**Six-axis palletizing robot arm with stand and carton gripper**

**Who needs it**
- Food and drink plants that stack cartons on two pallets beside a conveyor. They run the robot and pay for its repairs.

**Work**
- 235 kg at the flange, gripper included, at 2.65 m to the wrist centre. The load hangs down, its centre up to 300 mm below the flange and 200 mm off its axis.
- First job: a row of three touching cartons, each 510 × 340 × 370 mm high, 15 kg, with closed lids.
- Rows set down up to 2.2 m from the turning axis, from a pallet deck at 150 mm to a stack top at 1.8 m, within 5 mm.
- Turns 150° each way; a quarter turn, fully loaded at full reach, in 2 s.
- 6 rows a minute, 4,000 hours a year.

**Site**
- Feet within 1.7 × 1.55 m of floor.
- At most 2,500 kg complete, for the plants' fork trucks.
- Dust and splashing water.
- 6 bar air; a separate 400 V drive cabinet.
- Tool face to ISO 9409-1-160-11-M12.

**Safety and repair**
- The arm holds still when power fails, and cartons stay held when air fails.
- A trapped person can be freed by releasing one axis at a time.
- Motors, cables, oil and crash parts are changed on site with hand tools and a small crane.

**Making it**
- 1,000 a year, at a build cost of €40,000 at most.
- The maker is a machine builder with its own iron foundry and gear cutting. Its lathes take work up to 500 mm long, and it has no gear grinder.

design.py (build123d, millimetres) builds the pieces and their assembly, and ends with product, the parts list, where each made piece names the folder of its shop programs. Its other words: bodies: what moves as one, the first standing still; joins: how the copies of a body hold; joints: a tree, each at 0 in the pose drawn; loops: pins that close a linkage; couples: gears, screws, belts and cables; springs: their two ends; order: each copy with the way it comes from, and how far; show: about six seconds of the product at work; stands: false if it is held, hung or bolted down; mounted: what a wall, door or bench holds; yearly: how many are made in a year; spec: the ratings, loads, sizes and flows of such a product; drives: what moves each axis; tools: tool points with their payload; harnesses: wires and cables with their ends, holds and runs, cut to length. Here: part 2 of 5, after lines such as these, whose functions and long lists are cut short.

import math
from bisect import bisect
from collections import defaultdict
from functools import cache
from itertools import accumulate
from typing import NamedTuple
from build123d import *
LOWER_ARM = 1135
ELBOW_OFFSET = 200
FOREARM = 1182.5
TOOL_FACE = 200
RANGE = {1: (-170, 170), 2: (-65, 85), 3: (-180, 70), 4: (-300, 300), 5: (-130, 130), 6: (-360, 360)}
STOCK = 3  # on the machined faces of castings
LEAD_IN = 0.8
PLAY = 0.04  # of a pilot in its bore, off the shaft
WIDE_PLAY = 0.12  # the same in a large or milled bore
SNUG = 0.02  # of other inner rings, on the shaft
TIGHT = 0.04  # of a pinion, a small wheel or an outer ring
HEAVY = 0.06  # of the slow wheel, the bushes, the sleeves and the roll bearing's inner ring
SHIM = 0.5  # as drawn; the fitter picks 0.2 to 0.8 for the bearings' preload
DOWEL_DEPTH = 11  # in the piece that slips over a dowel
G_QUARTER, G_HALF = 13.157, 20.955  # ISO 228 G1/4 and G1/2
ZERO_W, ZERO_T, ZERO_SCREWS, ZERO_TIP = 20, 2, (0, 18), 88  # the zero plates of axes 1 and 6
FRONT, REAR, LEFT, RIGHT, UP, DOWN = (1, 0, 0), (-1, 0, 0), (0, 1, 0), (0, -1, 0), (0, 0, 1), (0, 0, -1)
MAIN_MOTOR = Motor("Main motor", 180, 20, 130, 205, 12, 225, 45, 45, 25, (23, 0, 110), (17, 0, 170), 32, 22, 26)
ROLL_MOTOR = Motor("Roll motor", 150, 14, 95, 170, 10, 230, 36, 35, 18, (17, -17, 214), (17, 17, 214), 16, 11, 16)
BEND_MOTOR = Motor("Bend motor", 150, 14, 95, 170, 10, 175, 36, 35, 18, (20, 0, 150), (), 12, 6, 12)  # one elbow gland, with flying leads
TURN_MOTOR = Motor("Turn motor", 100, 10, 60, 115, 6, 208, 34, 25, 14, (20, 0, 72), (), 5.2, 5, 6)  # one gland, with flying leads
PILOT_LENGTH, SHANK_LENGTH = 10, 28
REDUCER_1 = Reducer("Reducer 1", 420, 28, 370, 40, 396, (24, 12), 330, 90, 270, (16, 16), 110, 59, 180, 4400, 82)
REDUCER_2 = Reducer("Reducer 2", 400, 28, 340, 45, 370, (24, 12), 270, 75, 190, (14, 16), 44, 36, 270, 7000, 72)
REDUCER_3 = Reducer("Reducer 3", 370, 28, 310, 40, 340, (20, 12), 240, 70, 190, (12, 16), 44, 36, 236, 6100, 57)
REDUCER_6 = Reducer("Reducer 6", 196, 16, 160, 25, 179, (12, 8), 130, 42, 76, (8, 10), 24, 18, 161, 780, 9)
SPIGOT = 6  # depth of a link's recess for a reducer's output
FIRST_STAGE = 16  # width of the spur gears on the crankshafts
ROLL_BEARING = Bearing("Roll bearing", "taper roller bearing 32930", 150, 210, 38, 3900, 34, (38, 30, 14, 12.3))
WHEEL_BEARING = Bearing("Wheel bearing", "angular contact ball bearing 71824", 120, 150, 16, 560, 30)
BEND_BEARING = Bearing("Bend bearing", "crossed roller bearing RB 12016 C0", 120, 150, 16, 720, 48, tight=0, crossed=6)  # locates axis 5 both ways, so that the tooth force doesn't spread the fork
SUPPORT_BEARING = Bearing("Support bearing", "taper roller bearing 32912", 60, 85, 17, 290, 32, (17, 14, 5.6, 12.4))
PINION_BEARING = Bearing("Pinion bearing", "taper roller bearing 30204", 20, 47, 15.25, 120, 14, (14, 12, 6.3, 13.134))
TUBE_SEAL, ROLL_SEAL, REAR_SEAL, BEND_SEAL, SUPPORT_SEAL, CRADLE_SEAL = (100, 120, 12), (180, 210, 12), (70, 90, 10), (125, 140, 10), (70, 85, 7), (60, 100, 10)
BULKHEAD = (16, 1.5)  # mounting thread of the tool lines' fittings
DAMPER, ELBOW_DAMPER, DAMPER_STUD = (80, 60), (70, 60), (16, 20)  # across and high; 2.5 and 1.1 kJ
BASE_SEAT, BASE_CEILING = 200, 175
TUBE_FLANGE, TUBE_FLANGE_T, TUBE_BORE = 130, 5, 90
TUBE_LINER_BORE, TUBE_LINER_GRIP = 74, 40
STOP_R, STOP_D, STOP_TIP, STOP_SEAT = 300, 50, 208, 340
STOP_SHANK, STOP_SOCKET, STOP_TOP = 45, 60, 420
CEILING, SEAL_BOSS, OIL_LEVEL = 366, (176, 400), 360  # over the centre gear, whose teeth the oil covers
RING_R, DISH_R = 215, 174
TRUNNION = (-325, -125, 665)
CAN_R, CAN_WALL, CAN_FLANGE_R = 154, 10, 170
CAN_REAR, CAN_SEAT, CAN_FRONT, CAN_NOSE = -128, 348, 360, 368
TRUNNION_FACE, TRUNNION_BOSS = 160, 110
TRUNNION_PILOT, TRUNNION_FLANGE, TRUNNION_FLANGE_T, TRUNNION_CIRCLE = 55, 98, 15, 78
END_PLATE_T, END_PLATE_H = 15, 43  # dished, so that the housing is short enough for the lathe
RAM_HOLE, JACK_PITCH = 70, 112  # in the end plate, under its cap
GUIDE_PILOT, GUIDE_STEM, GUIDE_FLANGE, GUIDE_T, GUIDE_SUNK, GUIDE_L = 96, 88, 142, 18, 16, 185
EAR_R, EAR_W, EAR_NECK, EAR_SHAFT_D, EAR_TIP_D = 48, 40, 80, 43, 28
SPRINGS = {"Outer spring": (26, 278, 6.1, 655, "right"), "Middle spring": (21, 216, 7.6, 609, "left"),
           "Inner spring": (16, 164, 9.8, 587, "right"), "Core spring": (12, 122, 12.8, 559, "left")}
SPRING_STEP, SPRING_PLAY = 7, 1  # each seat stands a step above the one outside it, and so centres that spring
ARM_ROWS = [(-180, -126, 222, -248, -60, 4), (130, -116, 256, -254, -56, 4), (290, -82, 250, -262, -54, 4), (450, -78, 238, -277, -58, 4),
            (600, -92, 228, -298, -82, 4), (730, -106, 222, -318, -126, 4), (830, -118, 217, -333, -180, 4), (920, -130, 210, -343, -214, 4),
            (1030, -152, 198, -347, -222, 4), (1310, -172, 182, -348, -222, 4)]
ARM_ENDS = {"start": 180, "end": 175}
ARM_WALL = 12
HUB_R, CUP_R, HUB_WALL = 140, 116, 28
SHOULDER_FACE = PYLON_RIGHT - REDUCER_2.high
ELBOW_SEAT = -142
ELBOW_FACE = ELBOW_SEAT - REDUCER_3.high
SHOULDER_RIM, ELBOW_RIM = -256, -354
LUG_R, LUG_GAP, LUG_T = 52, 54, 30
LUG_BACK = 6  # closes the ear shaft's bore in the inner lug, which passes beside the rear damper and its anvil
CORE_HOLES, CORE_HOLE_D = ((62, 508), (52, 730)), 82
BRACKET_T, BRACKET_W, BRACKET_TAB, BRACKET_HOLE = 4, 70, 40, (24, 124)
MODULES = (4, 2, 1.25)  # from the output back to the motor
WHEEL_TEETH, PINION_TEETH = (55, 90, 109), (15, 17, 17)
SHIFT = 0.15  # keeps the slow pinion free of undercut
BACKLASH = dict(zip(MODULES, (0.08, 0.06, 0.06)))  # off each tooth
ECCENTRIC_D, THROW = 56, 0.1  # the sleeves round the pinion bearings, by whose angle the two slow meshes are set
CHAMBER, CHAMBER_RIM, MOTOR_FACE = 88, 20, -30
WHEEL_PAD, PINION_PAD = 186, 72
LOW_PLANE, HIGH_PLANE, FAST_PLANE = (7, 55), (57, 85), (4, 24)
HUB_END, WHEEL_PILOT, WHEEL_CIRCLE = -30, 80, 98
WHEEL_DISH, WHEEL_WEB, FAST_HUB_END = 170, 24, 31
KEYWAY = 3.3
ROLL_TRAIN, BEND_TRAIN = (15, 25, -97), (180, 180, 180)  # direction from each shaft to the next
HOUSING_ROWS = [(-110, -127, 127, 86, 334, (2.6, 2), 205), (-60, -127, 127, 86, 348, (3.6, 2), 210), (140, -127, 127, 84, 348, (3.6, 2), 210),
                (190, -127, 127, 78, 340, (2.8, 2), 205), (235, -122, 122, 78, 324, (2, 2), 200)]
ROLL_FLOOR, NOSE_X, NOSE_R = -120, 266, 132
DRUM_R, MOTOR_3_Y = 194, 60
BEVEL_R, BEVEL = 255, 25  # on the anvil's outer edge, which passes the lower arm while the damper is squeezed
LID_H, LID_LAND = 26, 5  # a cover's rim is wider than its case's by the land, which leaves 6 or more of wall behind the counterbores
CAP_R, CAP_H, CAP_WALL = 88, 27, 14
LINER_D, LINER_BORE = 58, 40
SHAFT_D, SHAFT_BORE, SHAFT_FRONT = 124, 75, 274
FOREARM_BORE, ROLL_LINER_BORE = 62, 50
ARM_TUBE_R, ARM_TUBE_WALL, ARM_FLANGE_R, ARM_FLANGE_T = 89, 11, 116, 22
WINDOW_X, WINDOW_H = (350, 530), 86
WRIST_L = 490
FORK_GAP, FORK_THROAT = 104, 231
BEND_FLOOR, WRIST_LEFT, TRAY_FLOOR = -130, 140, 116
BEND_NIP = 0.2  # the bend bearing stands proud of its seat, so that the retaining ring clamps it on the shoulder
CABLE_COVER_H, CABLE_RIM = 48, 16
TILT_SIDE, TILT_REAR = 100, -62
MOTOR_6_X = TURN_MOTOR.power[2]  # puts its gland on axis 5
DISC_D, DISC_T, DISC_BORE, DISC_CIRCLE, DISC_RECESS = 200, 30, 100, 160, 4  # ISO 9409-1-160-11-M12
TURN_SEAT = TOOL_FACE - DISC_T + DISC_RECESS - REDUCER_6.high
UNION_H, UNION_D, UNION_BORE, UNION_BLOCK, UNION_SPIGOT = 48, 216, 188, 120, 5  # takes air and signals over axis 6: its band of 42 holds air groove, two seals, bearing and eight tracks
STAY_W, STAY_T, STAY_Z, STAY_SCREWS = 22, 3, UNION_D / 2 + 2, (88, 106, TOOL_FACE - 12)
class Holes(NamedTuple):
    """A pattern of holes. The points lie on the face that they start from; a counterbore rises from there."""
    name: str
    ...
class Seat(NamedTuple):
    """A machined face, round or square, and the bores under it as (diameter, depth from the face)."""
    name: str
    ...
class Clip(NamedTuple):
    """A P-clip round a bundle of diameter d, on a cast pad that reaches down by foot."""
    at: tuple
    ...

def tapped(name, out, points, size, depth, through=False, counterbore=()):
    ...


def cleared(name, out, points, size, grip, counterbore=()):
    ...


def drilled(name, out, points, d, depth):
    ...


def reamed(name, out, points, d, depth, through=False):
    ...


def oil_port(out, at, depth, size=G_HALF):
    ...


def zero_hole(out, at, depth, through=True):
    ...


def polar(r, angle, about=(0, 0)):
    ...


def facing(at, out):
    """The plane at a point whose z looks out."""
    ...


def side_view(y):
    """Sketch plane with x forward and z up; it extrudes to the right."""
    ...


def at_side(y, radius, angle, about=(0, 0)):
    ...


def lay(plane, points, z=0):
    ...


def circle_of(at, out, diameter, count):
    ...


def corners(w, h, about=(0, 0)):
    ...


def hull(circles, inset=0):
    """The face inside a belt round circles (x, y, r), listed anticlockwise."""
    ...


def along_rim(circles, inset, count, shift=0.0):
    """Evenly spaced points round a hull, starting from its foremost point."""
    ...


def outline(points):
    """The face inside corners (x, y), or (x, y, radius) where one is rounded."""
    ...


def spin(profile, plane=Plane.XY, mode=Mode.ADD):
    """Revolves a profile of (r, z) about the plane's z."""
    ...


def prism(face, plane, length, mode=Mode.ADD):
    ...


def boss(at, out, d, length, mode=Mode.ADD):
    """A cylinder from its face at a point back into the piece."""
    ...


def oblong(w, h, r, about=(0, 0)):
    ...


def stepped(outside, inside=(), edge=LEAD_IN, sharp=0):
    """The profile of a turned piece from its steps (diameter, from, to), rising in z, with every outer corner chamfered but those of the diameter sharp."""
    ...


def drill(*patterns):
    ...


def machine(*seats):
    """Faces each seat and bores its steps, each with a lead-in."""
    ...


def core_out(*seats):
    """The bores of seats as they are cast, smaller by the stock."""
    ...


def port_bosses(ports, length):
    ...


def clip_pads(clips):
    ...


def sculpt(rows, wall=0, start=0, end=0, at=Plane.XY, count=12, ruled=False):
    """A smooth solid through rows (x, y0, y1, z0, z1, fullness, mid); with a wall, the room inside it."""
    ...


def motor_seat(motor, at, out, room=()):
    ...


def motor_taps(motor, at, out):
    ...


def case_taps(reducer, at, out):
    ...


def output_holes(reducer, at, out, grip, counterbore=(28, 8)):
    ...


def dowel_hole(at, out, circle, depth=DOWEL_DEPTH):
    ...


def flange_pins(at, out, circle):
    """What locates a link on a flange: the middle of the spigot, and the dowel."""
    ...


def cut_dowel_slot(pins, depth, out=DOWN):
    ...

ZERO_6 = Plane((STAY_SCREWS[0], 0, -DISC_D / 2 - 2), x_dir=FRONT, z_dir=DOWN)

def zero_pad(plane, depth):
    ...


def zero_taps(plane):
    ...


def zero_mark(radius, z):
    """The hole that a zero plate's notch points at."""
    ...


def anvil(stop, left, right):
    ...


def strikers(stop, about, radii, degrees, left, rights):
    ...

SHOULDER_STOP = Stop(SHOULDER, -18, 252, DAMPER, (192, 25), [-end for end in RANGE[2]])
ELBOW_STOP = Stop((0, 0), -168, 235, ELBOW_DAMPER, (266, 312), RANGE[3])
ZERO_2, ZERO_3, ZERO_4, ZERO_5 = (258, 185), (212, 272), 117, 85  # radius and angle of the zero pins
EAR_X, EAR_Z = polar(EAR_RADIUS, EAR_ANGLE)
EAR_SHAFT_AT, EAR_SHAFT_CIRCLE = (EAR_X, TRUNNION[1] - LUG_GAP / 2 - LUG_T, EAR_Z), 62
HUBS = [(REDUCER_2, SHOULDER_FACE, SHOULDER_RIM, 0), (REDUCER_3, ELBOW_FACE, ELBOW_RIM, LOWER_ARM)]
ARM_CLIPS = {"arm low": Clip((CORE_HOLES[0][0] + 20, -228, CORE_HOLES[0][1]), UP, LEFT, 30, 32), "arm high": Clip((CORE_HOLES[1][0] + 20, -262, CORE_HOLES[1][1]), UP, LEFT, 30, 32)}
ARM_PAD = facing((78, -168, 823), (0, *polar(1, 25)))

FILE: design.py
ARM_SEATS = [
    Seat("reducer 2", LEFT, (0, SHOULDER_FACE + SPIGOT, 0), 310, ((REDUCER_2.output, SPIGOT),)),
    Seat("reducer 3", LEFT, (0, ELBOW_FACE + SPIGOT, LOWER_ARM), 296, ((REDUCER_3.output, SPIGOT),)),
    *[Seat("hub rim", RIGHT, (0, rim, z), 2 * HUB_R + 4) for _, _, rim, z in HUBS],
    Seat("ear shaft", RIGHT, EAR_SHAFT_AT, 88, ((EAR_SHAFT_D, LUG_T + 10), (EAR_TIP_D, 2 * LUG_T + LUG_GAP))),
]
ARM_HOLES = {
    **{r.name: output_holes(r, (0, face - HUB_WALL, z), RIGHT, HUB_WALL) for r, face, _, z in HUBS},
    **{r.name + " bracket": tapped("cable bracket", RIGHT, [(i * BRACKET_HOLE[0], rim, z - BRACKET_HOLE[1]) for i in (1, -1)], 8, 14) for r, _, rim, z in HUBS},
    "earth": tapped("earth screw", RIGHT, [(0, SHOULDER_RIM, (HUB_R + CUP_R) / 2 - 1)], 6, 13),
    "ear shaft": tapped("ear shaft", RIGHT, circle_of(EAR_SHAFT_AT, RIGHT, EAR_SHAFT_CIRCLE, 4), 6, 14),
    "accessory": tapped("accessory holes", tuple(ARM_PAD.z_dir), lay(ARM_PAD, corners(120, 46) + corners(40, 46)), 12, 14),
    "side accessory": tapped("accessory holes", LEFT, [(23, -81, 608), (-10, -55, 430)], 10, 14),
    "front accessory": tapped("accessory hole", FRONT, [(232, -222, 734)], 16, 23),
    "zero 2": zero_hole(LEFT, at_side(18, *ZERO_2), 16, False),
    "zero 3": zero_hole(LEFT, at_side(ELBOW_SEAT - 6, *ZERO_3, (0, LOWER_ARM)), 16, False),
    "shoulder accessory": tapped("accessory holes", LEFT, [(x, -48, z) for x, z in (polar(265, a) for a in (52, 64, 76))], 12, 14),
    **{name: clip.hole for name, clip in ARM_CLIPS.items()},
}
HUB_PINS = [flange_pins((0, face, z), LEFT, r.output_circle) for r, face, _, z in HUBS]
ARM_BOSSES = [(p, holes.out, 2.5 * holes.d, holes.depth + 12) for holes in (ARM_HOLES[place + " accessory"] for place in ("shoulder", "side", "front")) for p in holes.points]
ARM_FIXTURE = drilled("fixture holes", LEFT, [(x, face - 7, z) for _, face, _, hub in HUBS for x, z in corners(130, 70, (0, hub))], 8, HUB_WALL)


@cache
def lower_arm_casting():
    upright = Plane((0, 0, 0), x_dir=UP, z_dir=LEFT)
    with BuildPart() as room:
        add(sculpt(ARM_ROWS, ARM_WALL, at=upright, count=18, ruled=True, **ARM_ENDS))
        for _, face, _, z in HUBS:
            boss((0, face + 20, z), LEFT, 2 * CUP_R + 40, HUB_WALL + STOCK + 20, Mode.SUBTRACT)
        prism(hull([(*polar(r, SHOULDER_STOP.faces[1] + 7), 9) for r in (140, 300)]), side_view(-40), 140, Mode.SUBTRACT)  # a web under the front striker
        prism(oblong(260, 110, 20, (70, 930)), side_view(-150), 92, Mode.SUBTRACT)  # a thicker wall under those of the elbow
    with BuildPart() as arm:
        add(sculpt(ARM_ROWS, at=upright, count=40, **ARM_ENDS))
        top, low = SPIGOT + STOCK, SHOULDER_RIM - STOCK - SHOULDER_FACE
        spin([(0, top), (152, top), (156, 2), (RING_R - 7, 2), (RING_R - 5, 0), (RING_R - 5, -11), (RING_R - 9, -15), (HUB_R, -36, 20), (HUB_R, low), (0, low)], facing((0, SHOULDER_FACE, 0), LEFT))
        low = ELBOW_RIM - STOCK - ELBOW_FACE
        spin([(0, top), (146, top), (152, -40), (HUB_R, low), (0, low)], facing((0, ELBOW_FACE, LOWER_ARM), LEFT))
        lug = hull([(EAR_X, EAR_Z, LUG_R), (-20, 10, 104)])
        prism(lug, side_view(TRUNNION[1] + LUG_GAP / 2 + LUG_T + LUG_BACK), LUG_T + LUG_BACK)
        prism(lug, side_view(TRUNNION[1] - LUG_GAP / 2), LUG_T - 2)
        boss(Vector(EAR_SHAFT_AT) + Vector(RIGHT) * STOCK, RIGHT, 84, 10)
        strikers(SHOULDER_STOP, (0, 0), (208, 278), 14, ARM_HOLES["zero 2"].points[0][1], (TRUNNION[1] + LUG_GAP / 2 + 2, -140))
        strikers(ELBOW_STOP, (0, LOWER_ARM), (197, 270), 12, ARM_HOLES["zero 3"].points[0][1], (-250, -265))
        add(room.part, mode=Mode.SUBTRACT)
        for _, face, rim, z in HUBS:
            boss((0, rim - STOCK, z), RIGHT, 2 * HUB_R - 6, 30)
            boss((0, rim - STOCK, z), RIGHT, 2 * CUP_R, face - HUB_WALL - rim, Mode.SUBTRACT)
            boss((0, face + 20, z), LEFT, 130, 60, Mode.SUBTRACT)
            boss((0, face + 20, z), LEFT, 164, 27, Mode.SUBTRACT)
        prism(oblong(160, 84, 14), ARM_PAD, -26)
        for at, out, d, length in ARM_BOSSES:
            boss(at, out, d, length)
        for x, z in CORE_HOLES:
            boss((x, -40, z), LEFT, CORE_HOLE_D, 140, Mode.SUBTRACT)
        clip_pads(ARM_CLIPS.values())
        core_out(*ARM_SEATS[:2])
    return arm.part


def make_lower_arm():
    with BuildPart() as arm:
        add(lower_arm_casting())
        machine(*ARM_SEATS)
        drill(*ARM_HOLES.values(), ARM_FIXTURE)
        for pins in HUB_PINS:
            cut_dowel_slot(pins, DOWEL_DEPTH, LEFT)
    return arm.part


# ================================================================ gear chambers of axes 4 and 5
def shaft_centres(directions):
    """The output, the slow and the fast pinion shaft, and the motor."""
    centres = [(0, 0)]
    for module, wheel, pinion, angle in zip(MODULES, WHEEL_TEETH, PINION_TEETH, directions):
        centres.append(polar(module * (wheel + pinion) / 2, angle, centres[-1]))
    return centres


def sleeve_places(directions):
    """The eccentric sleeves of the slow and the fast shaft in mid setting: their throw lies across the mesh that they set."""
    return [Pos(*polar(THROW, line + 90, centre)) * Rot(0, 0, line) for centre, line in zip(shaft_centres(directions)[1:3], directions)]


def pinion_seats(plane, directions, out, face):
    centres = lay(plane, [tuple(place.position)[:2] for place in sleeve_places(directions)])
    return [Seat("eccentric sleeve", out, p, face, ((ECCENTRIC_D, PINION_BEARING.wide), (38, PINION_BEARING.wide + 2))) for p in centres]


def lid_casting(circles, rim, high, bosses=()):
    """A domed cover over a hull; its joint face is z = 0."""
    with BuildPart() as lid:
        loft([Plane.XY.offset(z) * hull(circles, inset) for z, inset in ((-STOCK, 0), (0.3 * high, 1.5), (0.6 * high, 6), (0.85 * high, 16), (high, 32))])
        loft([Plane.XY.offset(z) * hull(circles, inset) for z, inset in ((-STOCK, rim + LID_LAND), (0.5 * high, rim + LID_LAND + 2), (high - 7, 36))], ruled=True, mode=Mode.SUBTRACT)
        for x, y, r in bosses:
            spin([(0, -STOCK), (r, -STOCK), (r + 2, high - 5), (0, high - 5)], Plane((x, y, 0)))
    return lid.part


# ================================================================ arm housing
ROLL_GEARS = facing((ROLL_FLOOR, 0, ELBOW_OFFSET), REAR)
ROLL_CENTRES = shaft_centres(ROLL_TRAIN)
ROLL_CASE = [(0, 0, 138), (*ROLL_CENTRES[3], 104), (*ROLL_CENTRES[2], 98)]
ROLL_SCREWS, ROLL_PINS = along_rim(ROLL_CASE, CHAMBER_RIM / 2, 12), along_rim(ROLL_CASE, CHAMBER_RIM / 2, 2, 1 / 12)
REDUCER_3_AT, MOTOR_3_AT, MOTOR_4_AT = (0, ELBOW_SEAT, 0), (0, MOTOR_3_Y, 0), lay(ROLL_GEARS, ROLL_CENTRES[3:], MOTOR_FACE)[0]
ROLL_BEARING_X = NOSE_X - ROLL_SEAL[2] - 2 - ROLL_BEARING.wide
HOUSING_PORTS = [oil_port(LEFT, at_side(-58, 115, angle), 24) for angle in (286, 194)]  # drain and level
HOUSING_CLIPS = {"nose": Clip((232, -50, 358), LEFT, UP, 30, 34), "case": Clip((-150, 262, -2), REAR, DOWN, 22, 28)}
HOUSING_SEATS = [
    Seat("reducer 3", RIGHT, REDUCER_3_AT, 2 * DRUM_R - 6, ((REDUCER_3.pilot, REDUCER_3.deep + 2),)),
    motor_seat(MAIN_MOTOR, MOTOR_3_AT, LEFT),
    Seat("roll bearing", FRONT, (NOSE_X, 0, ELBOW_OFFSET), 2 * NOSE_R, ((ROLL_BEARING.seat, NOSE_X - ROLL_BEARING_X),)),
    motor_seat(ROLL_MOTOR, MOTOR_4_AT, FRONT),
    Seat("wheel bearing", REAR, tuple(ROLL_GEARS.origin), WHEEL_PAD + 4, ((WHEEL_BEARING.seat, WHEEL_BEARING.wide),)),
    *pinion_seats(ROLL_GEARS, ROLL_TRAIN, REAR, PINION_PAD + 4),
]
HOUSING_HOLES = {
    "reducer": case_taps(REDUCER_3, REDUCER_3_AT, RIGHT),
    "motor 3": motor_taps(MAIN_MOTOR, MOTOR_3_AT, LEFT),
    "motor 4": motor_taps(ROLL_MOTOR, MOTOR_4_AT, FRONT),
    "lid": tapped("gear cover", REAR, lay(ROLL_GEARS, ROLL_SCREWS, CHAMBER), 8, 17),
    "pins": reamed("dowels", REAR, lay(ROLL_GEARS, ROLL_PINS, CHAMBER), 8, 12),
    "accessory": tapped("accessory holes", UP, lay(Plane.XY, corners(190, 120, (40, 0)), 354), 12, 19),
    "zero 3": zero_hole(RIGHT, at_side(ELBOW_SEAT + 3, *ZERO_3), 24),
    "zero 4": zero_hole(FRONT, (NOSE_X, -ZERO_4, ELBOW_OFFSET), 12, False),
    **{f"oil {k}": port for k, port in enumerate(HOUSING_PORTS)},
    **{f"damper {k}": tap for k, tap in enumerate(ELBOW_STOP.taps)},
    **{name: clip.hole for name, clip in HOUSING_CLIPS.items()},
}


def gear_chamber(plane, case, centres):
    """Hollows a gear case, and leaves pads round its three bearings."""
    prism(hull(case, CHAMBER_RIM), plane.offset(-4), CHAMBER + 10, Mode.SUBTRACT)
    for p, d in zip(lay(plane, centres[:3], STOCK), (WHEEL_PAD, PINION_PAD, PINION_PAD)):
        boss(p, plane.z_dir, d, 10)
    boss(lay(plane, centres[3:])[0], plane.z_dir, 44, 40, Mode.SUBTRACT)


@cache
def arm_housing_casting():
    roll = facing((0, 0, ELBOW_OFFSET), FRONT)
    drum = [(0, ELBOW_SEAT - STOCK), (DRUM_R - 6, ELBOW_SEAT - STOCK), (DRUM_R - 6, -139), (DRUM_R, -137), (DRUM_R, -104, 16), (146, -63, 20), (58, -63, 10), (54, 22, 10), (80, 34), (0, 34)]
    with BuildPart() as room:  # round the roll shaft
        add(sculpt([(ROLL_FLOOR + 23, *HOUSING_ROWS[0][1:]), *HOUSING_ROWS[1:3], (198, *HOUSING_ROWS[3][1:])], 13))
        spin(drum, facing((0, 0, 0), LEFT), Mode.SUBTRACT)
    with BuildPart() as housing:
        prism(hull(ROLL_CASE), ROLL_GEARS.offset(-24), CHAMBER + STOCK + 24)
        fillet(housing.edges().group_by(Axis.X)[-1], 4)
        add(sculpt(HOUSING_ROWS))
        spin([(0, 196), (NOSE_R - 10, 196), (NOSE_R, 206, 10), (NOSE_R, 258, 8), (NOSE_R - 6, NOSE_X + STOCK), (0, NOSE_X + STOCK)], roll)
        spin(drum, facing((0, 0, 0), LEFT))
        prism(oblong(MAIN_MOTOR.frame, MAIN_MOTOR.frame, 18), facing(MOTOR_3_AT, LEFT).offset(STOCK), -36)
        prism(oblong(ROLL_MOTOR.frame, ROLL_MOTOR.frame, 15), facing(MOTOR_4_AT, FRONT).offset(STOCK), -14)
        prism(outline([(60, -170), (130, -130), (250, 20, 40), (250, 170), (60, 170)]), side_view(-106), 16)  # webs from the drum to the nose
        prism(outline([(-88, 60), (80, 20), (225, 90), (-88, 110)]), side_view(46), 16)
        anvil(ELBOW_STOP, -108, right := ELBOW_STOP.y - ELBOW_DAMPER[0] / 2)
        spin([(BEVEL_R, 0), (BEVEL_R + BEVEL, 0), (BEVEL_R + BEVEL, BEVEL)], facing((0, right, 0), LEFT), Mode.SUBTRACT)
        prism(hull([(*polar(*ZERO_3), 13), (*polar(DRUM_R - 16, ZERO_3[1]), 22)]), side_view(HOUSING_HOLES["zero 3"].points[0][1]), -HOUSING_HOLES["zero 3"].depth)
        port_bosses(HOUSING_PORTS, 15)
        clip_pads(HOUSING_CLIPS.values())
        add(room.part, mode=Mode.SUBTRACT)
        for p in HOUSING_HOLES["accessory"].points:
            boss(p, UP, 32, 32)
        gear_chamber(ROLL_GEARS, ROLL_CASE, ROLL_CENTRES)
        core_out(*HOUSING_SEATS[:5])
        boss((NOSE_X, 0, ELBOW_OFFSET), FRONT, ROLL_BEARING.outside - 14, 80, Mode.SUBTRACT)
        boss(ROLL_GEARS.origin, REAR, WHEEL_BEARING.outside - 10, 30, Mode.SUBTRACT)
        spin([(0, -110), (128, -110), (126, -80, 6), (38, -78, 8), (38, MOTOR_3_Y), (0, MOTOR_3_Y)], facing((0, 0, 0), LEFT), Mode.SUBTRACT)
    return housing.part


def make_arm_housing():
    with BuildPart() as housing:
        add(arm_housing_casting())
        split(bisect_by=ROLL_GEARS.offset(CHAMBER), keep=Keep.BOTTOM)
        machine(*HOUSING_SEATS)
        drill(*HOUSING_HOLES.values())
    return housing.part


def gear_cover_holes(screws, pins, ports):
    return {"screws": cleared("cover screws", UP, lay(Plane.XY, screws, 10), 8, 10, (18, LID_H)),
            "pins": reamed("dowel", DOWN, lay(Plane.XY, pins[:1]), 8, 9),
            "oil": tapped("oil ports", UP, lay(Plane.XY, ports, LID_H - 2), G_HALF, LID_H - 2, True, (30, 4))}


ROLL_PORTS, BEND_PORTS = [(190, -50), (160, 108)], [(-330, 38), (-330, -38)]
CAP_CIRCLE = 2 * CAP_R - 18
ROLL_COVER_SEATS = [*pinion_seats(Plane.XY, ROLL_TRAIN, DOWN, 0), Seat("rear seal", UP, (0, 0, LID_H), 2 * CAP_R + 8, ((REAR_SEAL[1], REAR_SEAL[2]),))]
ROLL_COVER_HOLES = {**gear_cover_holes(ROLL_SCREWS, ROLL_PINS, ROLL_PORTS), "cap": tapped("cable cap", UP, circle_of((0, 0, LID_H), UP, CAP_CIRCLE, 4), 6, 13)}


@cache
def roll_cover_casting():
    bosses = [(*c, PINION_PAD / 2) for c in ROLL_CENTRES[1:3]] + [(*p, 18) for p in ROLL_PORTS] + [(0, 0, 54)] + [(*p[:2], 9) for p in ROLL_COVER_HOLES["cap"].points]
    with BuildPart() as cover:
        add(lid_casting(ROLL_CASE, CHAMBER_RIM, LID_H, bosses))
        spin([(0, LID_H), (CAP_R + 2, LID_H), (CAP_R + 1, LID_H + STOCK), (0, LID_H + STOCK)])
        spin([(0, -STOCK), (38, -STOCK), (40, LID_H + STOCK), (0, LID_H + STOCK)], mode=Mode.SUBTRACT)
    return cover.part


def make_roll_gear_cover():
    with BuildPart() as cover:
        add(roll_cover_casting())
        split(bisect_by=Plane.XY)
        machine(*ROLL_COVER_SEATS)
        drill(*ROLL_COVER_HOLES.values())
        cut_dowel_slot(ROLL_PINS, ROLL_COVER_HOLES["pins"].depth)
    return cover.part


# ================================================================ forearm, z along axis 4 from the elbow
SHAFT_REAR, ARM_FRONT = ROLL_FLOOR - HUB_END + SHIM, FOREARM - WRIST_L
INNER_CIRCLE, INNER_PILOT, WRIST_CIRCLE, WRIST_PILOT = 120, 90, 206, 176
ROLL_SHOULDER = ROLL_BEARING_X + ROLL_BEARING.wide
ROLL_SHAFT = stepped([(SHAFT_D, SHAFT_REAR, ROLL_BEARING_X - 2), (ROLL_BEARING.bore + HEAVY, ROLL_BEARING_X - 2, ROLL_SHOULDER), (ROLL_SEAL[0], ROLL_SHOULDER, SHAFT_FRONT)],
                     [(WHEEL_PILOT, SHAFT_REAR, SHAFT_REAR + 5), (SHAFT_BORE, SHAFT_REAR + 5, SHAFT_FRONT - 6), (INNER_PILOT, SHAFT_FRONT - 6, SHAFT_FRONT)])


def wheel_taps(at, out):
    return [tapped("output wheel", out, circle_of(at, out, WHEEL_CIRCLE, 10), 10, 19), dowel_hole(at, out, WHEEL_CIRCLE, 10)]


ROLL_SHAFT_HOLES = [*wheel_taps((0, 0, SHAFT_REAR), DOWN), tapped("forearm", UP, circle_of((0, 0, SHAFT_FRONT), UP, INNER_CIRCLE, 10), 12, 21), dowel_hole((0, 0, SHAFT_FRONT), UP, INNER_CIRCLE, 10)]


def make_roll_shaft():  # parted from the forearm to suit the lathe's length
    with BuildPart() as shaft:
        spin(ROLL_SHAFT)
        drill(*ROLL_SHAFT_HOLES)
    return shaft.part


def make_roll_shim():  # between the shaft and the output wheel, where it is changed without drawing the shaft; a thinner one gives more preload
    holes = [drilled(h.name, UP, [(x, y, SHIM) for x, y, _ in h.points], h.d + 1, SHIM) for h in ROLL_SHAFT_HOLES[:2]]
    return flat_piece(Face(Wire.make_circle(WHEEL_BEARING.bore / 2 - 1)), SHIM, *holes, windows=[Face(Wire.make_circle(WHEEL_PILOT / 2 + 0.25))])


FOREARM_CLIPS = {"forearm": Clip((54, 0, 612), UP, REAR, 22, 14)}
FOREARM_PINS = flange_pins((0, 0, SHAFT_FRONT), DOWN, INNER_CIRCLE)
FOREARM_HOLES = {
    "shaft": cleared("roll shaft", UP, circle_of((0, 0, SHAFT_FRONT + ARM_FLANGE_T), UP, INNER_CIRCLE, 10), 12, ARM_FLANGE_T),
    "wrist": cleared("wrist", DOWN, circle_of((0, 0, ARM_FRONT - ARM_FLANGE_T), DOWN, WRIST_CIRCLE, 12), 12, ARM_FLANGE_T),
    "wrist dowel": dowel_hole((0, 0, ARM_FRONT), UP, WRIST_CIRCLE, 10),
    "clip": FOREARM_CLIPS["forearm"].hole,
    "zero": zero_hole(DOWN, (-ZERO_4, 0, SHAFT_FRONT + 8), 18),
}


def forearm_profile(stock=0):
    """With stock, as it is cast."""
    bore, rear, front, edge = ARM_TUBE_R - ARM_TUBE_WALL, SHAFT_FRONT - stock, ARM_FRONT + stock, LEAD_IN
    small, large = (INNER_PILOT - PLAY) / 2 + stock, (WRIST_PILOT - WIDE_PLAY) / 2 + stock
    wall, flange = SHAFT_FRONT + ARM_FLANGE_T, ARM_FRONT - ARM_FLANGE_T
    mouth = FOREARM_BORE / 2 - stock
    return [(mouth, rear - 5 + edge), (mouth + edge, rear - 5), (small - edge, rear - 5), (small, rear - 5 + edge), (small, rear), (97, rear), (97, wall + 4), (ARM_TUBE_R, wall + 40),
            (ARM_TUBE_R, ARM_FRONT - 60), (ARM_TUBE_R + 3, ARM_FRONT - 34), (ARM_TUBE_R + 3, flange), (ARM_FLANGE_R + stock, flange), (ARM_FLANGE_R + stock, front),
            (large, front), (large, front + 5 - edge), (large - edge, front + 5), (bore, front + 5),
            (bore, wall), (mouth, wall)]


def forearm_body(stock=0):
    rear, front = WINDOW_X
    window = [(0, rear - 8, 12), (WINDOW_H / 2, rear + 40, 25), (WINDOW_H / 2, front, 28), (-WINDOW_H / 2, front, 28), (-WINDOW_H / 2, rear + 40, 25)]
    with BuildPart() as tube:
        spin(forearm_profile(stock))
        clip_pads(FOREARM_CLIPS.values())
        prism(hull([(-ZERO_4, 0, 11), (-ARM_TUBE_R - 6, 0, 14)]), Plane.XY.offset(FOREARM_HOLES["zero"].points[0][2]), FOREARM_HOLES["zero"].depth)
        boss((-ARM_TUBE_R - 2, *FOREARM_HOLES["clip"].points[0][1:]), REAR, 50, 34, Mode.SUBTRACT)  # for the clip's screw
        prism(outline(window), Plane.YZ.offset(50), 60, Mode.SUBTRACT)
    return tube.part


def make_forearm():
    with BuildPart() as forearm:
        add(forearm_body())
        drill(*FOREARM_HOLES.values())
        cut_dowel_slot(FOREARM_PINS, DOWEL_DEPTH)
    return forearm.part


# ================================================================ wrist
BEND_GEARS, CABLE_SIDE = facing((0, BEND_FLOOR, 0), RIGHT), facing((0, WRIST_LEFT, 0), LEFT)
BEND_CENTRES = shaft_centres(BEND_TRAIN)
MOTOR_5_AT = lay(BEND_GEARS, BEND_CENTRES[3:], MOTOR_FACE)[0]
BEND_SEAT_AT = (0, BEND_FLOOR + BEND_NIP, 0)

def cheek(nose, heel=46):
    return [(0, 0, nose), (-378, 56, heel), (-378, -56, heel)]


BEND_CASE, CABLE_CASE = cheek(138), cheek(130)
BEND_SCREWS, BEND_PINS = along_rim(BEND_CASE, CHAMBER_RIM / 2, 14), along_rim(BEND_CASE, CHAMBER_RIM / 2, 2, 3 / 14)
CABLE_SCREWS = along_rim(CABLE_CASE, CABLE_RIM / 2, 10, 0.5)
SUPPORT_CIRCLE, RING_CIRCLE = 98, 168
NECK_ROWS = [(-470, -113, 113, -113, 113, 2), (-440, -136, 124, -113, 113, 2.3), (-400, -168, 134, -114, 114, 2.8), (-360, -176, 134, -116, 116, 3), (-300, -176, 134, -112, 112, 3)]
WRIST_CLIPS = {"cheek": Clip((-226, 141, 50), FRONT, LEFT, 22, 16), "leads": Clip((-5, 138, -82), REAR, LEFT, 8, 18)}
TOOL_PORTS = [facing((x, 127, z), (x, 0, z)) for x, z in (polar(140, 56), polar(140, 76))]
WRIST_SEATS = [
    Seat("forearm", REAR, (-WRIST_L, 0, 0), 2 * ARM_FLANGE_R + 4, ((WRIST_PILOT, 6),)),
    Seat("bend bearing", RIGHT, BEND_SEAT_AT, WHEEL_PAD + 4, ((BEND_BEARING.seat, BEND_BEARING.wide - BEND_NIP),)),
    Seat("bend seal", RIGHT, (0, BEND_FLOOR + BEND_BEARING.wide, 0), 0, ((BEND_SEAL[1], BEND_SEAL[2] + 4),)),
    Seat("support shaft", LEFT, tuple(CABLE_SIDE.origin), 128, ((SUPPORT_SEAL[0], WRIST_LEFT - FORK_GAP + 4),)),
    motor_seat(BEND_MOTOR, MOTOR_5_AT, LEFT),
    *pinion_seats(BEND_GEARS, BEND_TRAIN, RIGHT, PINION_PAD + 4),
]
WRIST_HOLES = {
    "forearm": tapped("forearm", REAR, circle_of((-WRIST_L, 0, 0), REAR, WRIST_CIRCLE, 12), 12, 21),
    "dowel": dowel_hole((-WRIST_L, 0, 0), REAR, WRIST_CIRCLE),
    "motor": motor_taps(BEND_MOTOR, MOTOR_5_AT, LEFT),
    "lid": tapped("gear cover", RIGHT, lay(BEND_GEARS, BEND_SCREWS, CHAMBER), 8, 17),
    "pins": reamed("dowels", RIGHT, lay(BEND_GEARS, BEND_PINS, CHAMBER), 8, 12),
    "ring": tapped("retaining ring", RIGHT, circle_of(BEND_SEAT_AT, RIGHT, RING_CIRCLE, 12), 6, 12),
    "cover": tapped("cable cover", LEFT, lay(CABLE_SIDE, CABLE_SCREWS), 6, 12),
    "support": tapped("support shaft", LEFT, circle_of(CABLE_SIDE.origin, LEFT, SUPPORT_CIRCLE, 6), 8, 15),
    "zero": zero_hole(LEFT, (ZERO_5, TRAY_FLOOR, 0), TRAY_FLOOR - FORK_GAP),
    **{name: clip.hole for name, clip in WRIST_CLIPS.items()},
    **{f"port {k}": tapped("tool line", tuple(p.z_dir), [tuple(p.origin)], BULKHEAD[0], 27, True)._replace(fine=BULKHEAD[1]) for k, p in enumerate(TOOL_PORTS)},
}


@cache
def wrist_casting():
    right, left = BEND_FLOOR - CHAMBER - STOCK, WRIST_LEFT + STOCK

    def union_room(margin):  # for the rotary union at both ends of axis 5
        for end in RANGE[5]:
            boss(at_side(0, TOOL_FACE + UNION_H + 5 + margin, end), at_side(0, 1, end), UNION_D + 2 * margin, UNION_H + 5 + 2 * margin, Mode.SUBTRACT)

    with BuildPart() as room:
        loft([side_view(y) * hull(cheek(nose, heel)) for y, nose, heel in ((MOTOR_5_AT[1] - 3, 128, 44), (0, 130, 52), (90, 124, 45), (122, 114, 30), (left, 114, 30))], ruled=True)
        loft([Plane.YZ.offset(x) * oblong(w, h, r) for x, w, h, r in ((-WRIST_L - STOCK, 164, 164, 81), (-455, 166, 166, 81), (-395, 196, 196, 70))], ruled=True)
        boss((-396, 92, 72), (8, 5, 3), 34, 75)  # the harness's way round motor 5
        prism(oblong(2 * FORK_THROAT + 20, 2 * FORK_THROAT, 20), side_view(TRAY_FLOOR), 300, Mode.SUBTRACT)
        union_room(15)
    with BuildPart() as wrist:
        loft([side_view(y) * hull(cheek(nose, heel)) for y, nose, heel in ((right, 138, 46), (-110, 144, 61), (0, 146, 66), (90, 140, 58), (left, 130, 46))])
        boss((-WRIST_L - STOCK, 0, 0), REAR, 2 * ARM_FLANGE_R, 32)
        add(sculpt(NECK_ROWS))
        for port in TOOL_PORTS:
            boss(port.origin, port.z_dir, 25, 14)
        prism(oblong(2 * FORK_THROAT, 2 * FORK_GAP, 12), Plane.XY.offset(-200), 400, Mode.SUBTRACT)
        union_room(5)
        add(room.part, mode=Mode.SUBTRACT)
        boss((0, left, 0), LEFT, 124, left - FORK_GAP - 2)
        prism(oblong(BEND_MOTOR.frame, BEND_MOTOR.frame, 15), facing(MOTOR_5_AT, LEFT).offset(STOCK), -10)
        clip_pads(WRIST_CLIPS.values())
        gear_chamber(BEND_GEARS, BEND_CASE, BEND_CENTRES)
        core_out(*WRIST_SEATS[:5])
    return wrist.part


def make_wrist_housing():
    with BuildPart() as wrist:
        add(wrist_casting())
        split(bisect_by=BEND_GEARS.offset(CHAMBER), keep=Keep.BOTTOM)
        split(bisect_by=CABLE_SIDE, keep=Keep.BOTTOM)
        machine(*WRIST_SEATS)
        drill(*WRIST_HOLES.values())
    return wrist.part


BEND_COVER_SEATS = pinion_seats(Plane.XY, BEND_TRAIN, DOWN, 0)
BEND_COVER_HOLES = gear_cover_holes(BEND_SCREWS, BEND_PINS, BEND_PORTS)


def bend_cover_casting():
    return lid_casting(BEND_CASE, CHAMBER_RIM, LID_H, [(*c, PINION_PAD / 2) for c in BEND_CENTRES[1:3]] + [(*p, 18) for p in BEND_PORTS])


def make_bend_gear_cover():
    with BuildPart() as cover:
        add(bend_cover_casting())
        split(bisect_by=Plane.XY)
        machine(*BEND_COVER_SEATS)
        drill(*BEND_COVER_HOLES.values())
        cut_dowel_slot(BEND_PINS, BEND_COVER_HOLES["pins"].depth)
    return cover.part


WRIST_COVER_HOLES = cleared("cover screws", UP, lay(Plane.XY, CABLE_SCREWS, 14), 6, 14, (16, CABLE_COVER_H))


def wrist_cover_casting():
    return lid_casting(CABLE_CASE, CABLE_RIM, CABLE_COVER_H)


def make_wrist_cover():
    with BuildPart() as cover:
        add(wrist_cover_casting())
        split(bisect_by=Plane.XY)
        drill(WRIST_COVER_HOLES)
    return cover.part


REDUCER_6_AT, MOTOR_6_AT = (TURN_SEAT, 0, 0), (MOTOR_6_X, 0, 0)
SUPPORT_NOSE = 58  # runs in a gap seal that keeps the grease in the bearing
GEAR_POCKET = (132, REDUCER_6.deep + FIRST_STAGE + 3)  # milled: the reducer's first stage orbits 2 over its floor and 3 inside its wall
SUPPORT_DEPTH = SUPPORT_SEAL[2] + 1 + SUPPORT_BEARING.wide
TILT_SEATS = [
    Seat("reducer 6", FRONT, REDUCER_6_AT, 204, ((REDUCER_6.pilot, REDUCER_6.deep + 2), GEAR_POCKET)),
    motor_seat(TURN_MOTOR, MOTOR_6_AT, REAR),
    Seat("support bearing", LEFT, (0, TILT_SIDE, 0), 120, ((SUPPORT_BEARING.seat, SUPPORT_DEPTH), (76, SUPPORT_DEPTH + 2), (SUPPORT_NOSE + 0.6, SUPPORT_DEPTH + 7.5))),
    Seat("output wheel", RIGHT, (0, -TILT_SIDE, 0), 138, ((WHEEL_PILOT, 5),)),
]
TILT_PORTS = [oil_port((0, 0, way), (97, 46 * way, 95 * way), 56, G_QUARTER) for way in (1, -1)]
TILT_HOLES = [case_taps(REDUCER_6, REDUCER_6_AT, FRONT), motor_taps(TURN_MOTOR, MOTOR_6_AT, REAR), *wheel_taps((0, -TILT_SIDE, 0), RIGHT), zero_hole(LEFT, (ZERO_5, TILT_SIDE, 0), 10, False),
              tapped("union stay", UP, [(x, 0, STAY_Z) for x in STAY_SCREWS[:2]], 6, 10), zero_taps(ZERO_6), *TILT_PORTS]


@cache
def tilt_casting():
    along = facing((0, 0, 0), FRONT)
    with BuildPart() as tilt:
        spin([(0, TILT_REAR), (90, TILT_REAR, 6), (93, 50, 60), (99, 85, 30), (99, TURN_SEAT + STOCK), (0, TURN_SEAT + STOCK)], along)
        boss((0, TILT_SIDE + STOCK, 0), LEFT, 116, 60)
        boss((0, -TILT_SIDE - STOCK, 0), RIGHT, 134, 45)
        prism(hull([(x, 0, STAY_W / 2) for x in STAY_SCREWS[:2]]), Plane.XY.offset(STAY_Z), -20)
        zero_pad(ZERO_6, 12)
        port_bosses(TILT_PORTS, 22)
        boss((ZERO_5, TILT_SIDE, 0), LEFT, 20, 10)
        prism(oblong(124, 112, 12, (6, 0)), along.offset(MOTOR_6_X - STOCK), -150, Mode.SUBTRACT)
        core_out(*TILT_SEATS)
        boss(REDUCER_6_AT, FRONT, 36, 70, Mode.SUBTRACT)
        boss((0, TILT_SIDE, 0), LEFT, SUPPORT_NOSE - 2 * STOCK, 40, Mode.SUBTRACT)
    return tilt.part


def make_tilt_housing():
    with BuildPart() as tilt:
        add(tilt_casting())
        machine(*TILT_SEATS)
        drill(*TILT_HOLES)
    return tilt.part


# ================================================================ gears
def teeth(module, count, low, high, backlash, shift):
    """Involute teeth of 20 degrees, one of them on +x."""
    # Hobbed with the play that the quench takes, and left as hardened, as the shop has no gear grinder
    pitch = module * count / 2
    base, root, tip = pitch * math.cos(math.radians(20)), pitch + (shift - 1.25) * module, pitch + (shift + 1) * module
    thick = module * (math.pi / 2 + 2 * shift * math.tan(math.radians(20))) - backlash

    def half_angle(r):
        involute = lambda radius: math.tan(angle := math.acos(min(base / radius, 1))) - angle
        return math.degrees(thick / (2 * pitch) + involute(pitch) - involute(r))

    foot, edges = max(base, root), []
    spread = math.degrees(0.35 * module / root) * (root < base)  # of the fillet that the hob leaves below the base circle
    radii = [foot + (tip - foot) * (k / 4) ** 1.5 for k in range(5)]
    for k in range(count):
        at = 360 * k / count
        for way in (-1, 1):
            edges.append(Edge.make_spline([Vector(polar(r, at + way * half_angle(r))) for r in radii]))
            if spread:
                blend = ((base, 0), (root + module / 4, 0.18), (root + module / 10, 0.44), (root, 1))
                edges.append(Edge.make_spline([Vector(polar(r, at + way * (half_angle(base) + share * spread))) for r, share in blend]))
        edges.append(Edge.make_three_point_arc(*[polar(tip, at + way * half_angle(tip)) for way in (-1, 0, 1)]))
        edges.append(Edge.make_three_point_arc(*[polar(root, at + 180 / count + way * (180 / count - half_angle(foot) - spread)) for way in (-1, 0, 1)]))
    return prism(Face(Wire(edges)), Plane.XY.offset(low), high - low)


class Gear(NamedTuple):
    """A turned blank as steps (diameter, from, to), and the teeth on it."""
    module: float
    count: int
    span: tuple
    below: list
    above: list
    bore: list = ()
    shift: float = 0

    @property
    def backlash(self):
        return BACKLASH[self.module]

    @property
    def blank(self):
        return self.profile(round(self.module * (self.count + 2 * self.shift + 2), 2))

    def profile(self, rim):
        return stepped([*self.below, (rim, *self.span), *self.above], self.bore, sharp=rim)


def gear_body(gear):
    root = gear.module * (gear.count + 2 * gear.shift - 2.55)
    with BuildPart() as body:
        teeth(gear.module, gear.count, *gear.span, gear.backlash, gear.shift)
        boss((0, 0, gear.span[1]), UP, root - 2, gear.span[1] - gear.span[0], Mode.SUBTRACT)
        spin(gear.profile(root))
    return body.part


class Hub(NamedTuple):
    """A wheel's pressed seat, and its DIN 6885 key."""
    key: str
    seat: float
    size: tuple
    sunk: float
    z: float


SLOW_HUB = Hub("Slow key", 38, (10, 8, 22), 5, sum(HIGH_PLANE) / 2)  # the fit alone holds 1200 N m of the 760 at peak
FAST_HUB = Hub("Key", 25, (8, 7, 18), 4, (FAST_PLANE[0] + FAST_HUB_END) / 2)
JOURNAL, JOURNAL_L, COLLAR = PINION_BEARING.bore + SNUG, 14, 27
LOW_JOURNAL, HIGH_JOURNAL = (JOURNAL, -JOURNAL_L, 0), (JOURNAL, CHAMBER - SHIM, CHAMBER + JOURNAL_L)
OUTPUT_WHEEL = Gear(MODULES[0], WHEEL_TEETH[0], LOW_PLANE, [(WHEEL_PILOT - PLAY, HUB_END - 4, HUB_END), (WHEEL_BEARING.bore + SNUG, HUB_END, 0), (130, 0, LOW_PLANE[0])], [],
                    [(REAR_SEAL[0], HUB_END - 4, WHEEL_WEB), (WHEEL_DISH, WHEEL_WEB, LOW_PLANE[1])], shift=-SHIFT)
SLOW_PINION = Gear(MODULES[0], PINION_TEETH[0], (LOW_PLANE[0] - 2, HIGH_PLANE[0]), [LOW_JOURNAL, (COLLAR, 0, LOW_PLANE[0] - 2)],
                   [(SLOW_HUB.seat + HEAVY, *HIGH_PLANE), (COLLAR, HIGH_PLANE[1], CHAMBER - SHIM), HIGH_JOURNAL], shift=SHIFT)
SLOW_WHEEL = Gear(MODULES[1], WHEEL_TEETH[1], HIGH_PLANE, [], [], [(SLOW_HUB.seat, *HIGH_PLANE)])
FAST_PINION = Gear(MODULES[1], PINION_TEETH[1], (LOW_PLANE[1], CHAMBER - 2), [LOW_JOURNAL, (FAST_HUB.seat + TIGHT, 0, FAST_HUB_END), (COLLAR + 1, FAST_HUB_END, LOW_PLANE[1])],
                   [(COLLAR, CHAMBER - 2, CHAMBER - SHIM), HIGH_JOURNAL])
FAST_WHEEL = Gear(MODULES[2], WHEEL_TEETH[2], FAST_PLANE, [], [(44, FAST_PLANE[1], FAST_HUB_END)], [(FAST_HUB.seat, FAST_PLANE[0], FAST_HUB_END)])
SHANK_END = MOTOR_FACE + PILOT_LENGTH - SHANK_LENGTH - 1  # on the floor of the motor shaft's bore
MOTOR_PINION = Gear(MODULES[2], PINION_TEETH[2], (FAST_PLANE[0] - 1, FAST_PLANE[1] + 1), [(BEND_MOTOR.shank + TIGHT, SHANK_END, FAST_PLANE[0] - 1)], [])


def keyed_wheel(gear, hub):
    with BuildPart() as wheel:
        add(gear_body(gear))
        Box(hub.seat / 2 + KEYWAY, hub.size[0], 2 * CHAMBER, align=(Align.MIN, Align.CENTER, Align.CENTER), mode=Mode.SUBTRACT)
    return wheel.part


def keyed_pinion(gear, hub):
    wide, high, long = hub.size
    with BuildPart() as pinion:
        add(gear_body(gear))
        with BuildSketch(Plane.YZ.offset(hub.seat / 2 - hub.sunk)), Locations((0, hub.z)):
            SlotOverall(long - SNUG, wide - SNUG, rotation=90)  # P9
        extrude(amount=high, mode=Mode.SUBTRACT)
    return pinion.part


OUTPUT_WHEEL_HOLES = [cleared("hub screws", UP, circle_of((0, 0, WHEEL_WEB), UP, WHEEL_CIRCLE, 10), 10, WHEEL_WEB - HUB_END), dowel_hole((0, 0, HUB_END), DOWN, WHEEL_CIRCLE),
                      tapped("puller", UP, circle_of((0, 0, WHEEL_WEB), UP, 148, 2), 10, WHEEL_WEB - LOW_PLANE[0], True)]


def make_output_wheel():
    with BuildPart() as wheel:
        add(gear_body(OUTPUT_WHEEL))
        drill(*OUTPUT_WHEEL_HOLES)
    return wheel.part


def make_slow_pinion():
    return keyed_pinion(SLOW_PINION, SLOW_HUB)


def make_slow_wheel():
    return keyed_wheel(SLOW_WHEEL, SLOW_HUB)


def make_fast_pinion():
    return keyed_pinion(FAST_PINION, FAST_HUB)


def make_fast_wheel():
    return keyed_wheel(FAST_WHEEL, FAST_HUB)


def make_motor_pinion():
    return gear_body(MOTOR_PINION)


ECCENTRIC = stepped([(ECCENTRIC_D + TIGHT, 0, PINION_BEARING.wide)], [(PINION_BEARING.seat - 4 * THROW, 0, PINION_BEARING.wide)])
ECCENTRIC_MARK = Holes("mark of the thick side", "drilled", UP, [(0, (ECCENTRIC_D + PINION_BEARING.outside) / 4, PINION_BEARING.wide)], 2, 1)


def make_eccentric_sleeve():
    """The fitter turns a mesh right round on loose gauge sleeves, and presses both sleeves of its shaft in at the angle that leaves 0.03 at its tightest spot."""
    with BuildPart() as ring:
        spin(ECCENTRIC)
        boss((0, -THROW, PINION_BEARING.wide), UP, PINION_BEARING.seat, PINION_BEARING.wide, Mode.SUBTRACT)
        drill(ECCENTRIC_MARK)
    return ring.part


# ================================================================ turned pieces
def turned(profile, *holes):
    with BuildPart() as piece:
        spin(profile)
        if holes:
            drill(*holes)
    return piece.part


TUBE_L = SEAL_BOSS[1] + 2 - BASE_SEAT
TUBE_COLLAR = 16
CENTRE_TUBE = stepped([(TUBE_FLANGE - 0.2, -TUBE_FLANGE_T, 0), (REDUCER_1.bore - WIDE_PLAY, 0, TUBE_COLLAR), (TUBE_SEAL[0], TUBE_COLLAR, TUBE_L)], [(TUBE_BORE, -TUBE_FLANGE_T, TUBE_L)], 1.5)


def make_centre_tube():
    with BuildPart() as tube:
        spin(CENTRE_TUBE)
        o_ring_groove(REDUCER_1.bore, TUBE_COLLAR / 2)
    return tube.part


def liner(steps, bore):
    """The profile of a plastic tube with a rounded mouth at each end; a gap between two steps is a lead-in taper."""
    low, high, r = steps[0][1], steps[-1][2], bore / 2
    return [*[(d / 2, z) for d, *ends in steps for z in ends], (r + 3.5, high), (r + 1, high - 2), (r, high - 6), (r, low + 6), (r + 1, low + 2), (r + 3.5, low)]


TUBE_LINER = liner([(TUBE_BORE - 0.6, BASE_CEILING - 10 - SEAL_BOSS[1], -TUBE_LINER_GRIP - 3), (TUBE_BORE + 0.1, -TUBE_LINER_GRIP, 0), (TUBE_SEAL[0] - 2, 0, 5)], TUBE_LINER_BORE)


def make_tube_liner():  # keeps the twisting harness off the centre tube and the edge of the base's ceiling
    return turned(TUBE_LINER)


LINER_NOSE = SHAFT_FRONT - 5
ROLL_LINER = liner([(REAR_SEAL[0] - 0.4, ROLL_FLOOR + 2, SHAFT_REAR + 7), (REAR_SEAL[0], SHAFT_REAR + 10, LINER_NOSE), (FOREARM_BORE + 0.1, LINER_NOSE, SHAFT_FRONT + ARM_FLANGE_T),
                    (FOREARM_BORE - 0.4, SHAFT_FRONT + ARM_FLANGE_T + 3, SHAFT_FRONT + ARM_FLANGE_T + 14)], ROLL_LINER_BORE)


def make_roll_liner():  # lines the roll shaft's cast bore; its nose is pressed into the forearm, and its tail has 2 to grow in the output wheel
    return turned(ROLL_LINER)


STOP_PIN = stepped([(STOP_D, STOP_TIP - STOP_SEAT, 0), (STOP_SHANK - PLAY, 0, STOP_SOCKET - 1)])
STOP_PIN_HOLE = tapped("retaining screw", UP, [(0, 0, STOP_SOCKET - 1)], 12, 22)


def make_stop_pin():
    return turned(STOP_PIN, STOP_PIN_HOLE)


CABLE_TUBE = stepped([(REAR_SEAL[0] + HEAVY, 0, CHAMBER + LID_H + 6)], [(60, 0, CHAMBER + LID_H + 6)], 1.5)


def make_cable_tube():
    return turned(CABLE_TUBE)


CABLE_CAP = [(62, 0), (CAP_R, 0), (CAP_R, CAP_H - 5), (CAP_R - 3, CAP_H - 2), (CAP_R - 10, CAP_H), (LINER_D / 2 + LEAD_IN, CAP_H), (LINER_D / 2, CAP_H - LEAD_IN),
             (LINER_D / 2, CAP_H - CAP_WALL), (60, CAP_H - CAP_WALL)]
CABLE_CAP_HOLES = cleared("cap screws", UP, circle_of((0, 0, 14), UP, CAP_CIRCLE, 4), 6, 14, (22, CAP_H))


def make_cable_cap():
    return turned(CABLE_CAP, CABLE_CAP_HOLES)


LINER_R = (LINER_D + 0.1) / 2
CABLE_LINER = [(LINER_BORE / 2 + 2, -CAP_WALL), (LINER_R - 1, -CAP_WALL), (LINER_R, 1 - CAP_WALL), (LINER_R, 0), (LINER_R + 5, 0), (LINER_R + 5, 3),
               (LINER_BORE / 2 + 8, 3), (LINER_BORE / 2 + 2.5, 0.5), (LINER_BORE / 2, -5), (LINER_BORE / 2, 2 - CAP_WALL)]


def make_cable_liner():  # the twisting cables slide on it
    return turned(CABLE_LINER)


SEAL_SLEEVE = stepped([(BEND_SEAL[0], HUB_END, -BEND_BEARING.wide)], [(BEND_BEARING.bore + SNUG - HEAVY, HUB_END, -BEND_BEARING.wide)], 0.5)


def make_seal_sleeve():
    return turned(SEAL_SLEEVE)


SUPPORT_END = TILT_SIDE - SUPPORT_DEPTH - WRIST_LEFT
SUPPORT_FLANGE, SUPPORT_TOP = 118, SHIM + 8
SUPPORT_SHAFT = [*stepped([(SUPPORT_NOSE, SUPPORT_END - 7, SUPPORT_END + 1), (SUPPORT_BEARING.bore + SNUG, SUPPORT_END + 1, SUPPORT_END + SUPPORT_BEARING.wide),
                           (SUPPORT_SEAL[0] - PLAY, SUPPORT_END + SUPPORT_BEARING.wide, SHIM), (SUPPORT_FLANGE, SHIM, SUPPORT_TOP)])[:-2], (34, SUPPORT_TOP), (24, -8), (24, SUPPORT_END - 7)]
SUPPORT_HOLES = cleared("flange screws", UP, circle_of((0, 0, SUPPORT_TOP), UP, SUPPORT_CIRCLE, 6), 8, SUPPORT_TOP)


def make_support_shaft():
    return turned(SUPPORT_SHAFT, SUPPORT_HOLES)


def make_support_shim():
    return flat_piece(Face(Wire.make_circle(SUPPORT_FLANGE / 2)), SHIM, SUPPORT_HOLES, windows=[Face(Wire.make_circle(SUPPORT_SEAL[0] / 2 + 0.5))])


TURNING_DISC = stepped([(DISC_D, -DISC_T, 0)], [(REDUCER_6.output, -DISC_T, DISC_RECESS - DISC_T), (30, DISC_RECESS - DISC_T, -18), (DISC_BORE - 5, -18, -7), (DISC_BORE, -7, 0)])
TOOL_BOLTS = [polar(DISC_CIRCLE / 2, 90 + 30 * k) for k in range(1, 12)]
TOOL_PIN = polar(DISC_CIRCLE / 2, 90)
DISC_HOLES = [output_holes(REDUCER_6, (0, 0, -18), UP, DISC_T - DISC_RECESS - 18, ()), tapped("tool screws", UP, lay(Plane.XY, TOOL_BOLTS), 12, 18),
              reamed("tool pin", UP, lay(Plane.XY, [TOOL_PIN]), 12, 15), dowel_hole((0, 0, DISC_RECESS - DISC_T), DOWN, REDUCER_6.output_circle, DISC_T - DISC_RECESS - 18)._replace(through=True),
              zero_mark(DISC_D / 2, ZERO_6.origin.X + ZERO_TIP - TOOL_FACE)]


def make_turning_disc():
    return turned(TURNING_DISC, *DISC_HOLES)


# ================================================================ balancer
CAN_CIRCLE, GUIDE_CIRCLE, END_CAP_CIRCLE = 2 * CAN_FLANGE_R - 26, GUIDE_FLANGE - 24, 130
CAN_BORE_R, GUIDE_SEAT = CAN_R - CAN_WALL, CAN_NOSE - GUIDE_SUNK
TRUNNION_SEATS = [Seat("trunnion", out, tuple(Vector(out) * TRUNNION_FACE), TRUNNION_BOSS + 4, ((TRUNNION_PILOT, 21),)) for out in (LEFT, RIGHT)]
NOSE_SEAT = Seat("guide", UP, (0, 0, CAN_NOSE), 0, ((GUIDE_FLANGE + 2, GUIDE_SUNK), (GUIDE_PILOT, CAN_NOSE - CAN_SEAT + 3 * SPRING_STEP + 2)))
CAN_HOLES = [tapped("end plate", DOWN, circle_of((0, 0, CAN_REAR), DOWN, CAN_CIRCLE, 8), 10, 20), tapped("guide", UP, circle_of((0, 0, GUIDE_SEAT), UP, GUIDE_CIRCLE, 6), 8, 14),
             tapped("lifting eye", REAR, [(-CAN_R - 18, 0, 100)], 10, 17)]
TRUNNION_TAPS = [tapped("trunnion screws", seat.out, circle_of(seat.at, seat.out, TRUNNION_CIRCLE, 8), 8, 21, True) for seat in TRUNNION_SEATS]


def spring_seats(z, way):
    """The profile of the stepped seats from the outer spring's inward; each spigot tapers by 1 as a lead-in."""
    spigots = [outside / 2 - bar - SPRING_PLAY for bar, outside, *_ in SPRINGS.values()]
    return [(r - up, z + way * (k + up) * SPRING_STEP) for k, r in enumerate(spigots) for up in (0, 1)]


def can_casting():
    """The guide sleeve's pilot is the spigot of the core spring."""
    rear, seats = CAN_REAR - STOCK, spring_seats(CAN_SEAT, -1)[:-2]
    with BuildPart() as can:
        spin([(0, rear), (CAN_FLANGE_R, rear), (CAN_FLANGE_R, CAN_REAR + 22, 6), (CAN_R, CAN_REAR + 36, 10), (CAN_R, CAN_FRONT, 12), (104, CAN_FRONT + 2, 10), (94, CAN_NOSE, 10), (0, CAN_NOSE)])
        for seat in TRUNNION_SEATS:  # each boss with a rib to the flange
            boss(Vector(seat.at) + Vector(seat.out) * STOCK, seat.out, TRUNNION_BOSS, 24)
            rib = [(CAN_BORE_R, CAN_REAR + 12), (CAN_FLANGE_R - 3, CAN_REAR + 12), (TRUNNION_FACE - 2, 8 - TRUNNION_BOSS / 2), (CAN_BORE_R, 8 - TRUNNION_BOSS / 2)]
            prism(outline([(y * seat.out[1], z) for y, z in rib]), Plane.YZ.offset(-14), 28)
        boss(CAN_HOLES[2].points[0], REAR, 46, 28)
        spin([(0, rear), (CAN_BORE_R, rear), (CAN_BORE_R, CAN_SEAT, 5), *seats, (0, seats[-1][1])], mode=Mode.SUBTRACT)
        core_out(NOSE_SEAT)
        boss(NOSE_SEAT.at, UP, GUIDE_PILOT - 2 * STOCK, 50, Mode.SUBTRACT)
    return can.part


def make_balancer_housing():
    with BuildPart() as can:
        add(can_casting())
        split(bisect_by=Plane.XY.offset(CAN_REAR))
        machine(*TRUNNION_SEATS, NOSE_SEAT)
        drill(*CAN_HOLES, *TRUNNION_TAPS)
    return can.part


END_PLATE = [(RAM_HOLE / 2, END_PLATE_H - END_PLATE_T), (CAN_BORE_R, END_PLATE_H - END_PLATE_T, 3), (CAN_BORE_R, 0), (CAN_FLANGE_R, 0), (CAN_FLANGE_R, END_PLATE_H), (RAM_HOLE / 2, END_PLATE_H)]
END_PLATE_HOLES = [cleared("housing screws", UP, circle_of((0, 0, END_PLATE_H), UP, CAN_CIRCLE, 8), 10, END_PLATE_H), tapped("end cap", UP, circle_of((0, 0, END_PLATE_H), UP, END_CAP_CIRCLE, 4), 6, END_PLATE_T, True),
                   tapped("jack screws", UP, [(i * JACK_PITCH / 2, 0, END_PLATE_H) for i in (1, -1)], 16, END_PLATE_T, True)]


def make_end_plate():
    """Its middle hole is for the press that closes and opens the unit."""
    return turned(END_PLATE, *END_PLATE_HOLES)


END_CAP = [(0, 0), (74, 0), (74, 5), (73, 6), (54, 6), (44, 14), (0, 14)]
END_CAP_HOLES = cleared("cap screws", UP, circle_of((0, 0, 6), UP, END_CAP_CIRCLE, 4), 6, 6)


def make_end_cap():
    return turned(END_CAP, END_CAP_HOLES)


GUIDE_PILOT_L = GUIDE_SEAT - CAN_SEAT + 4 * SPRING_STEP
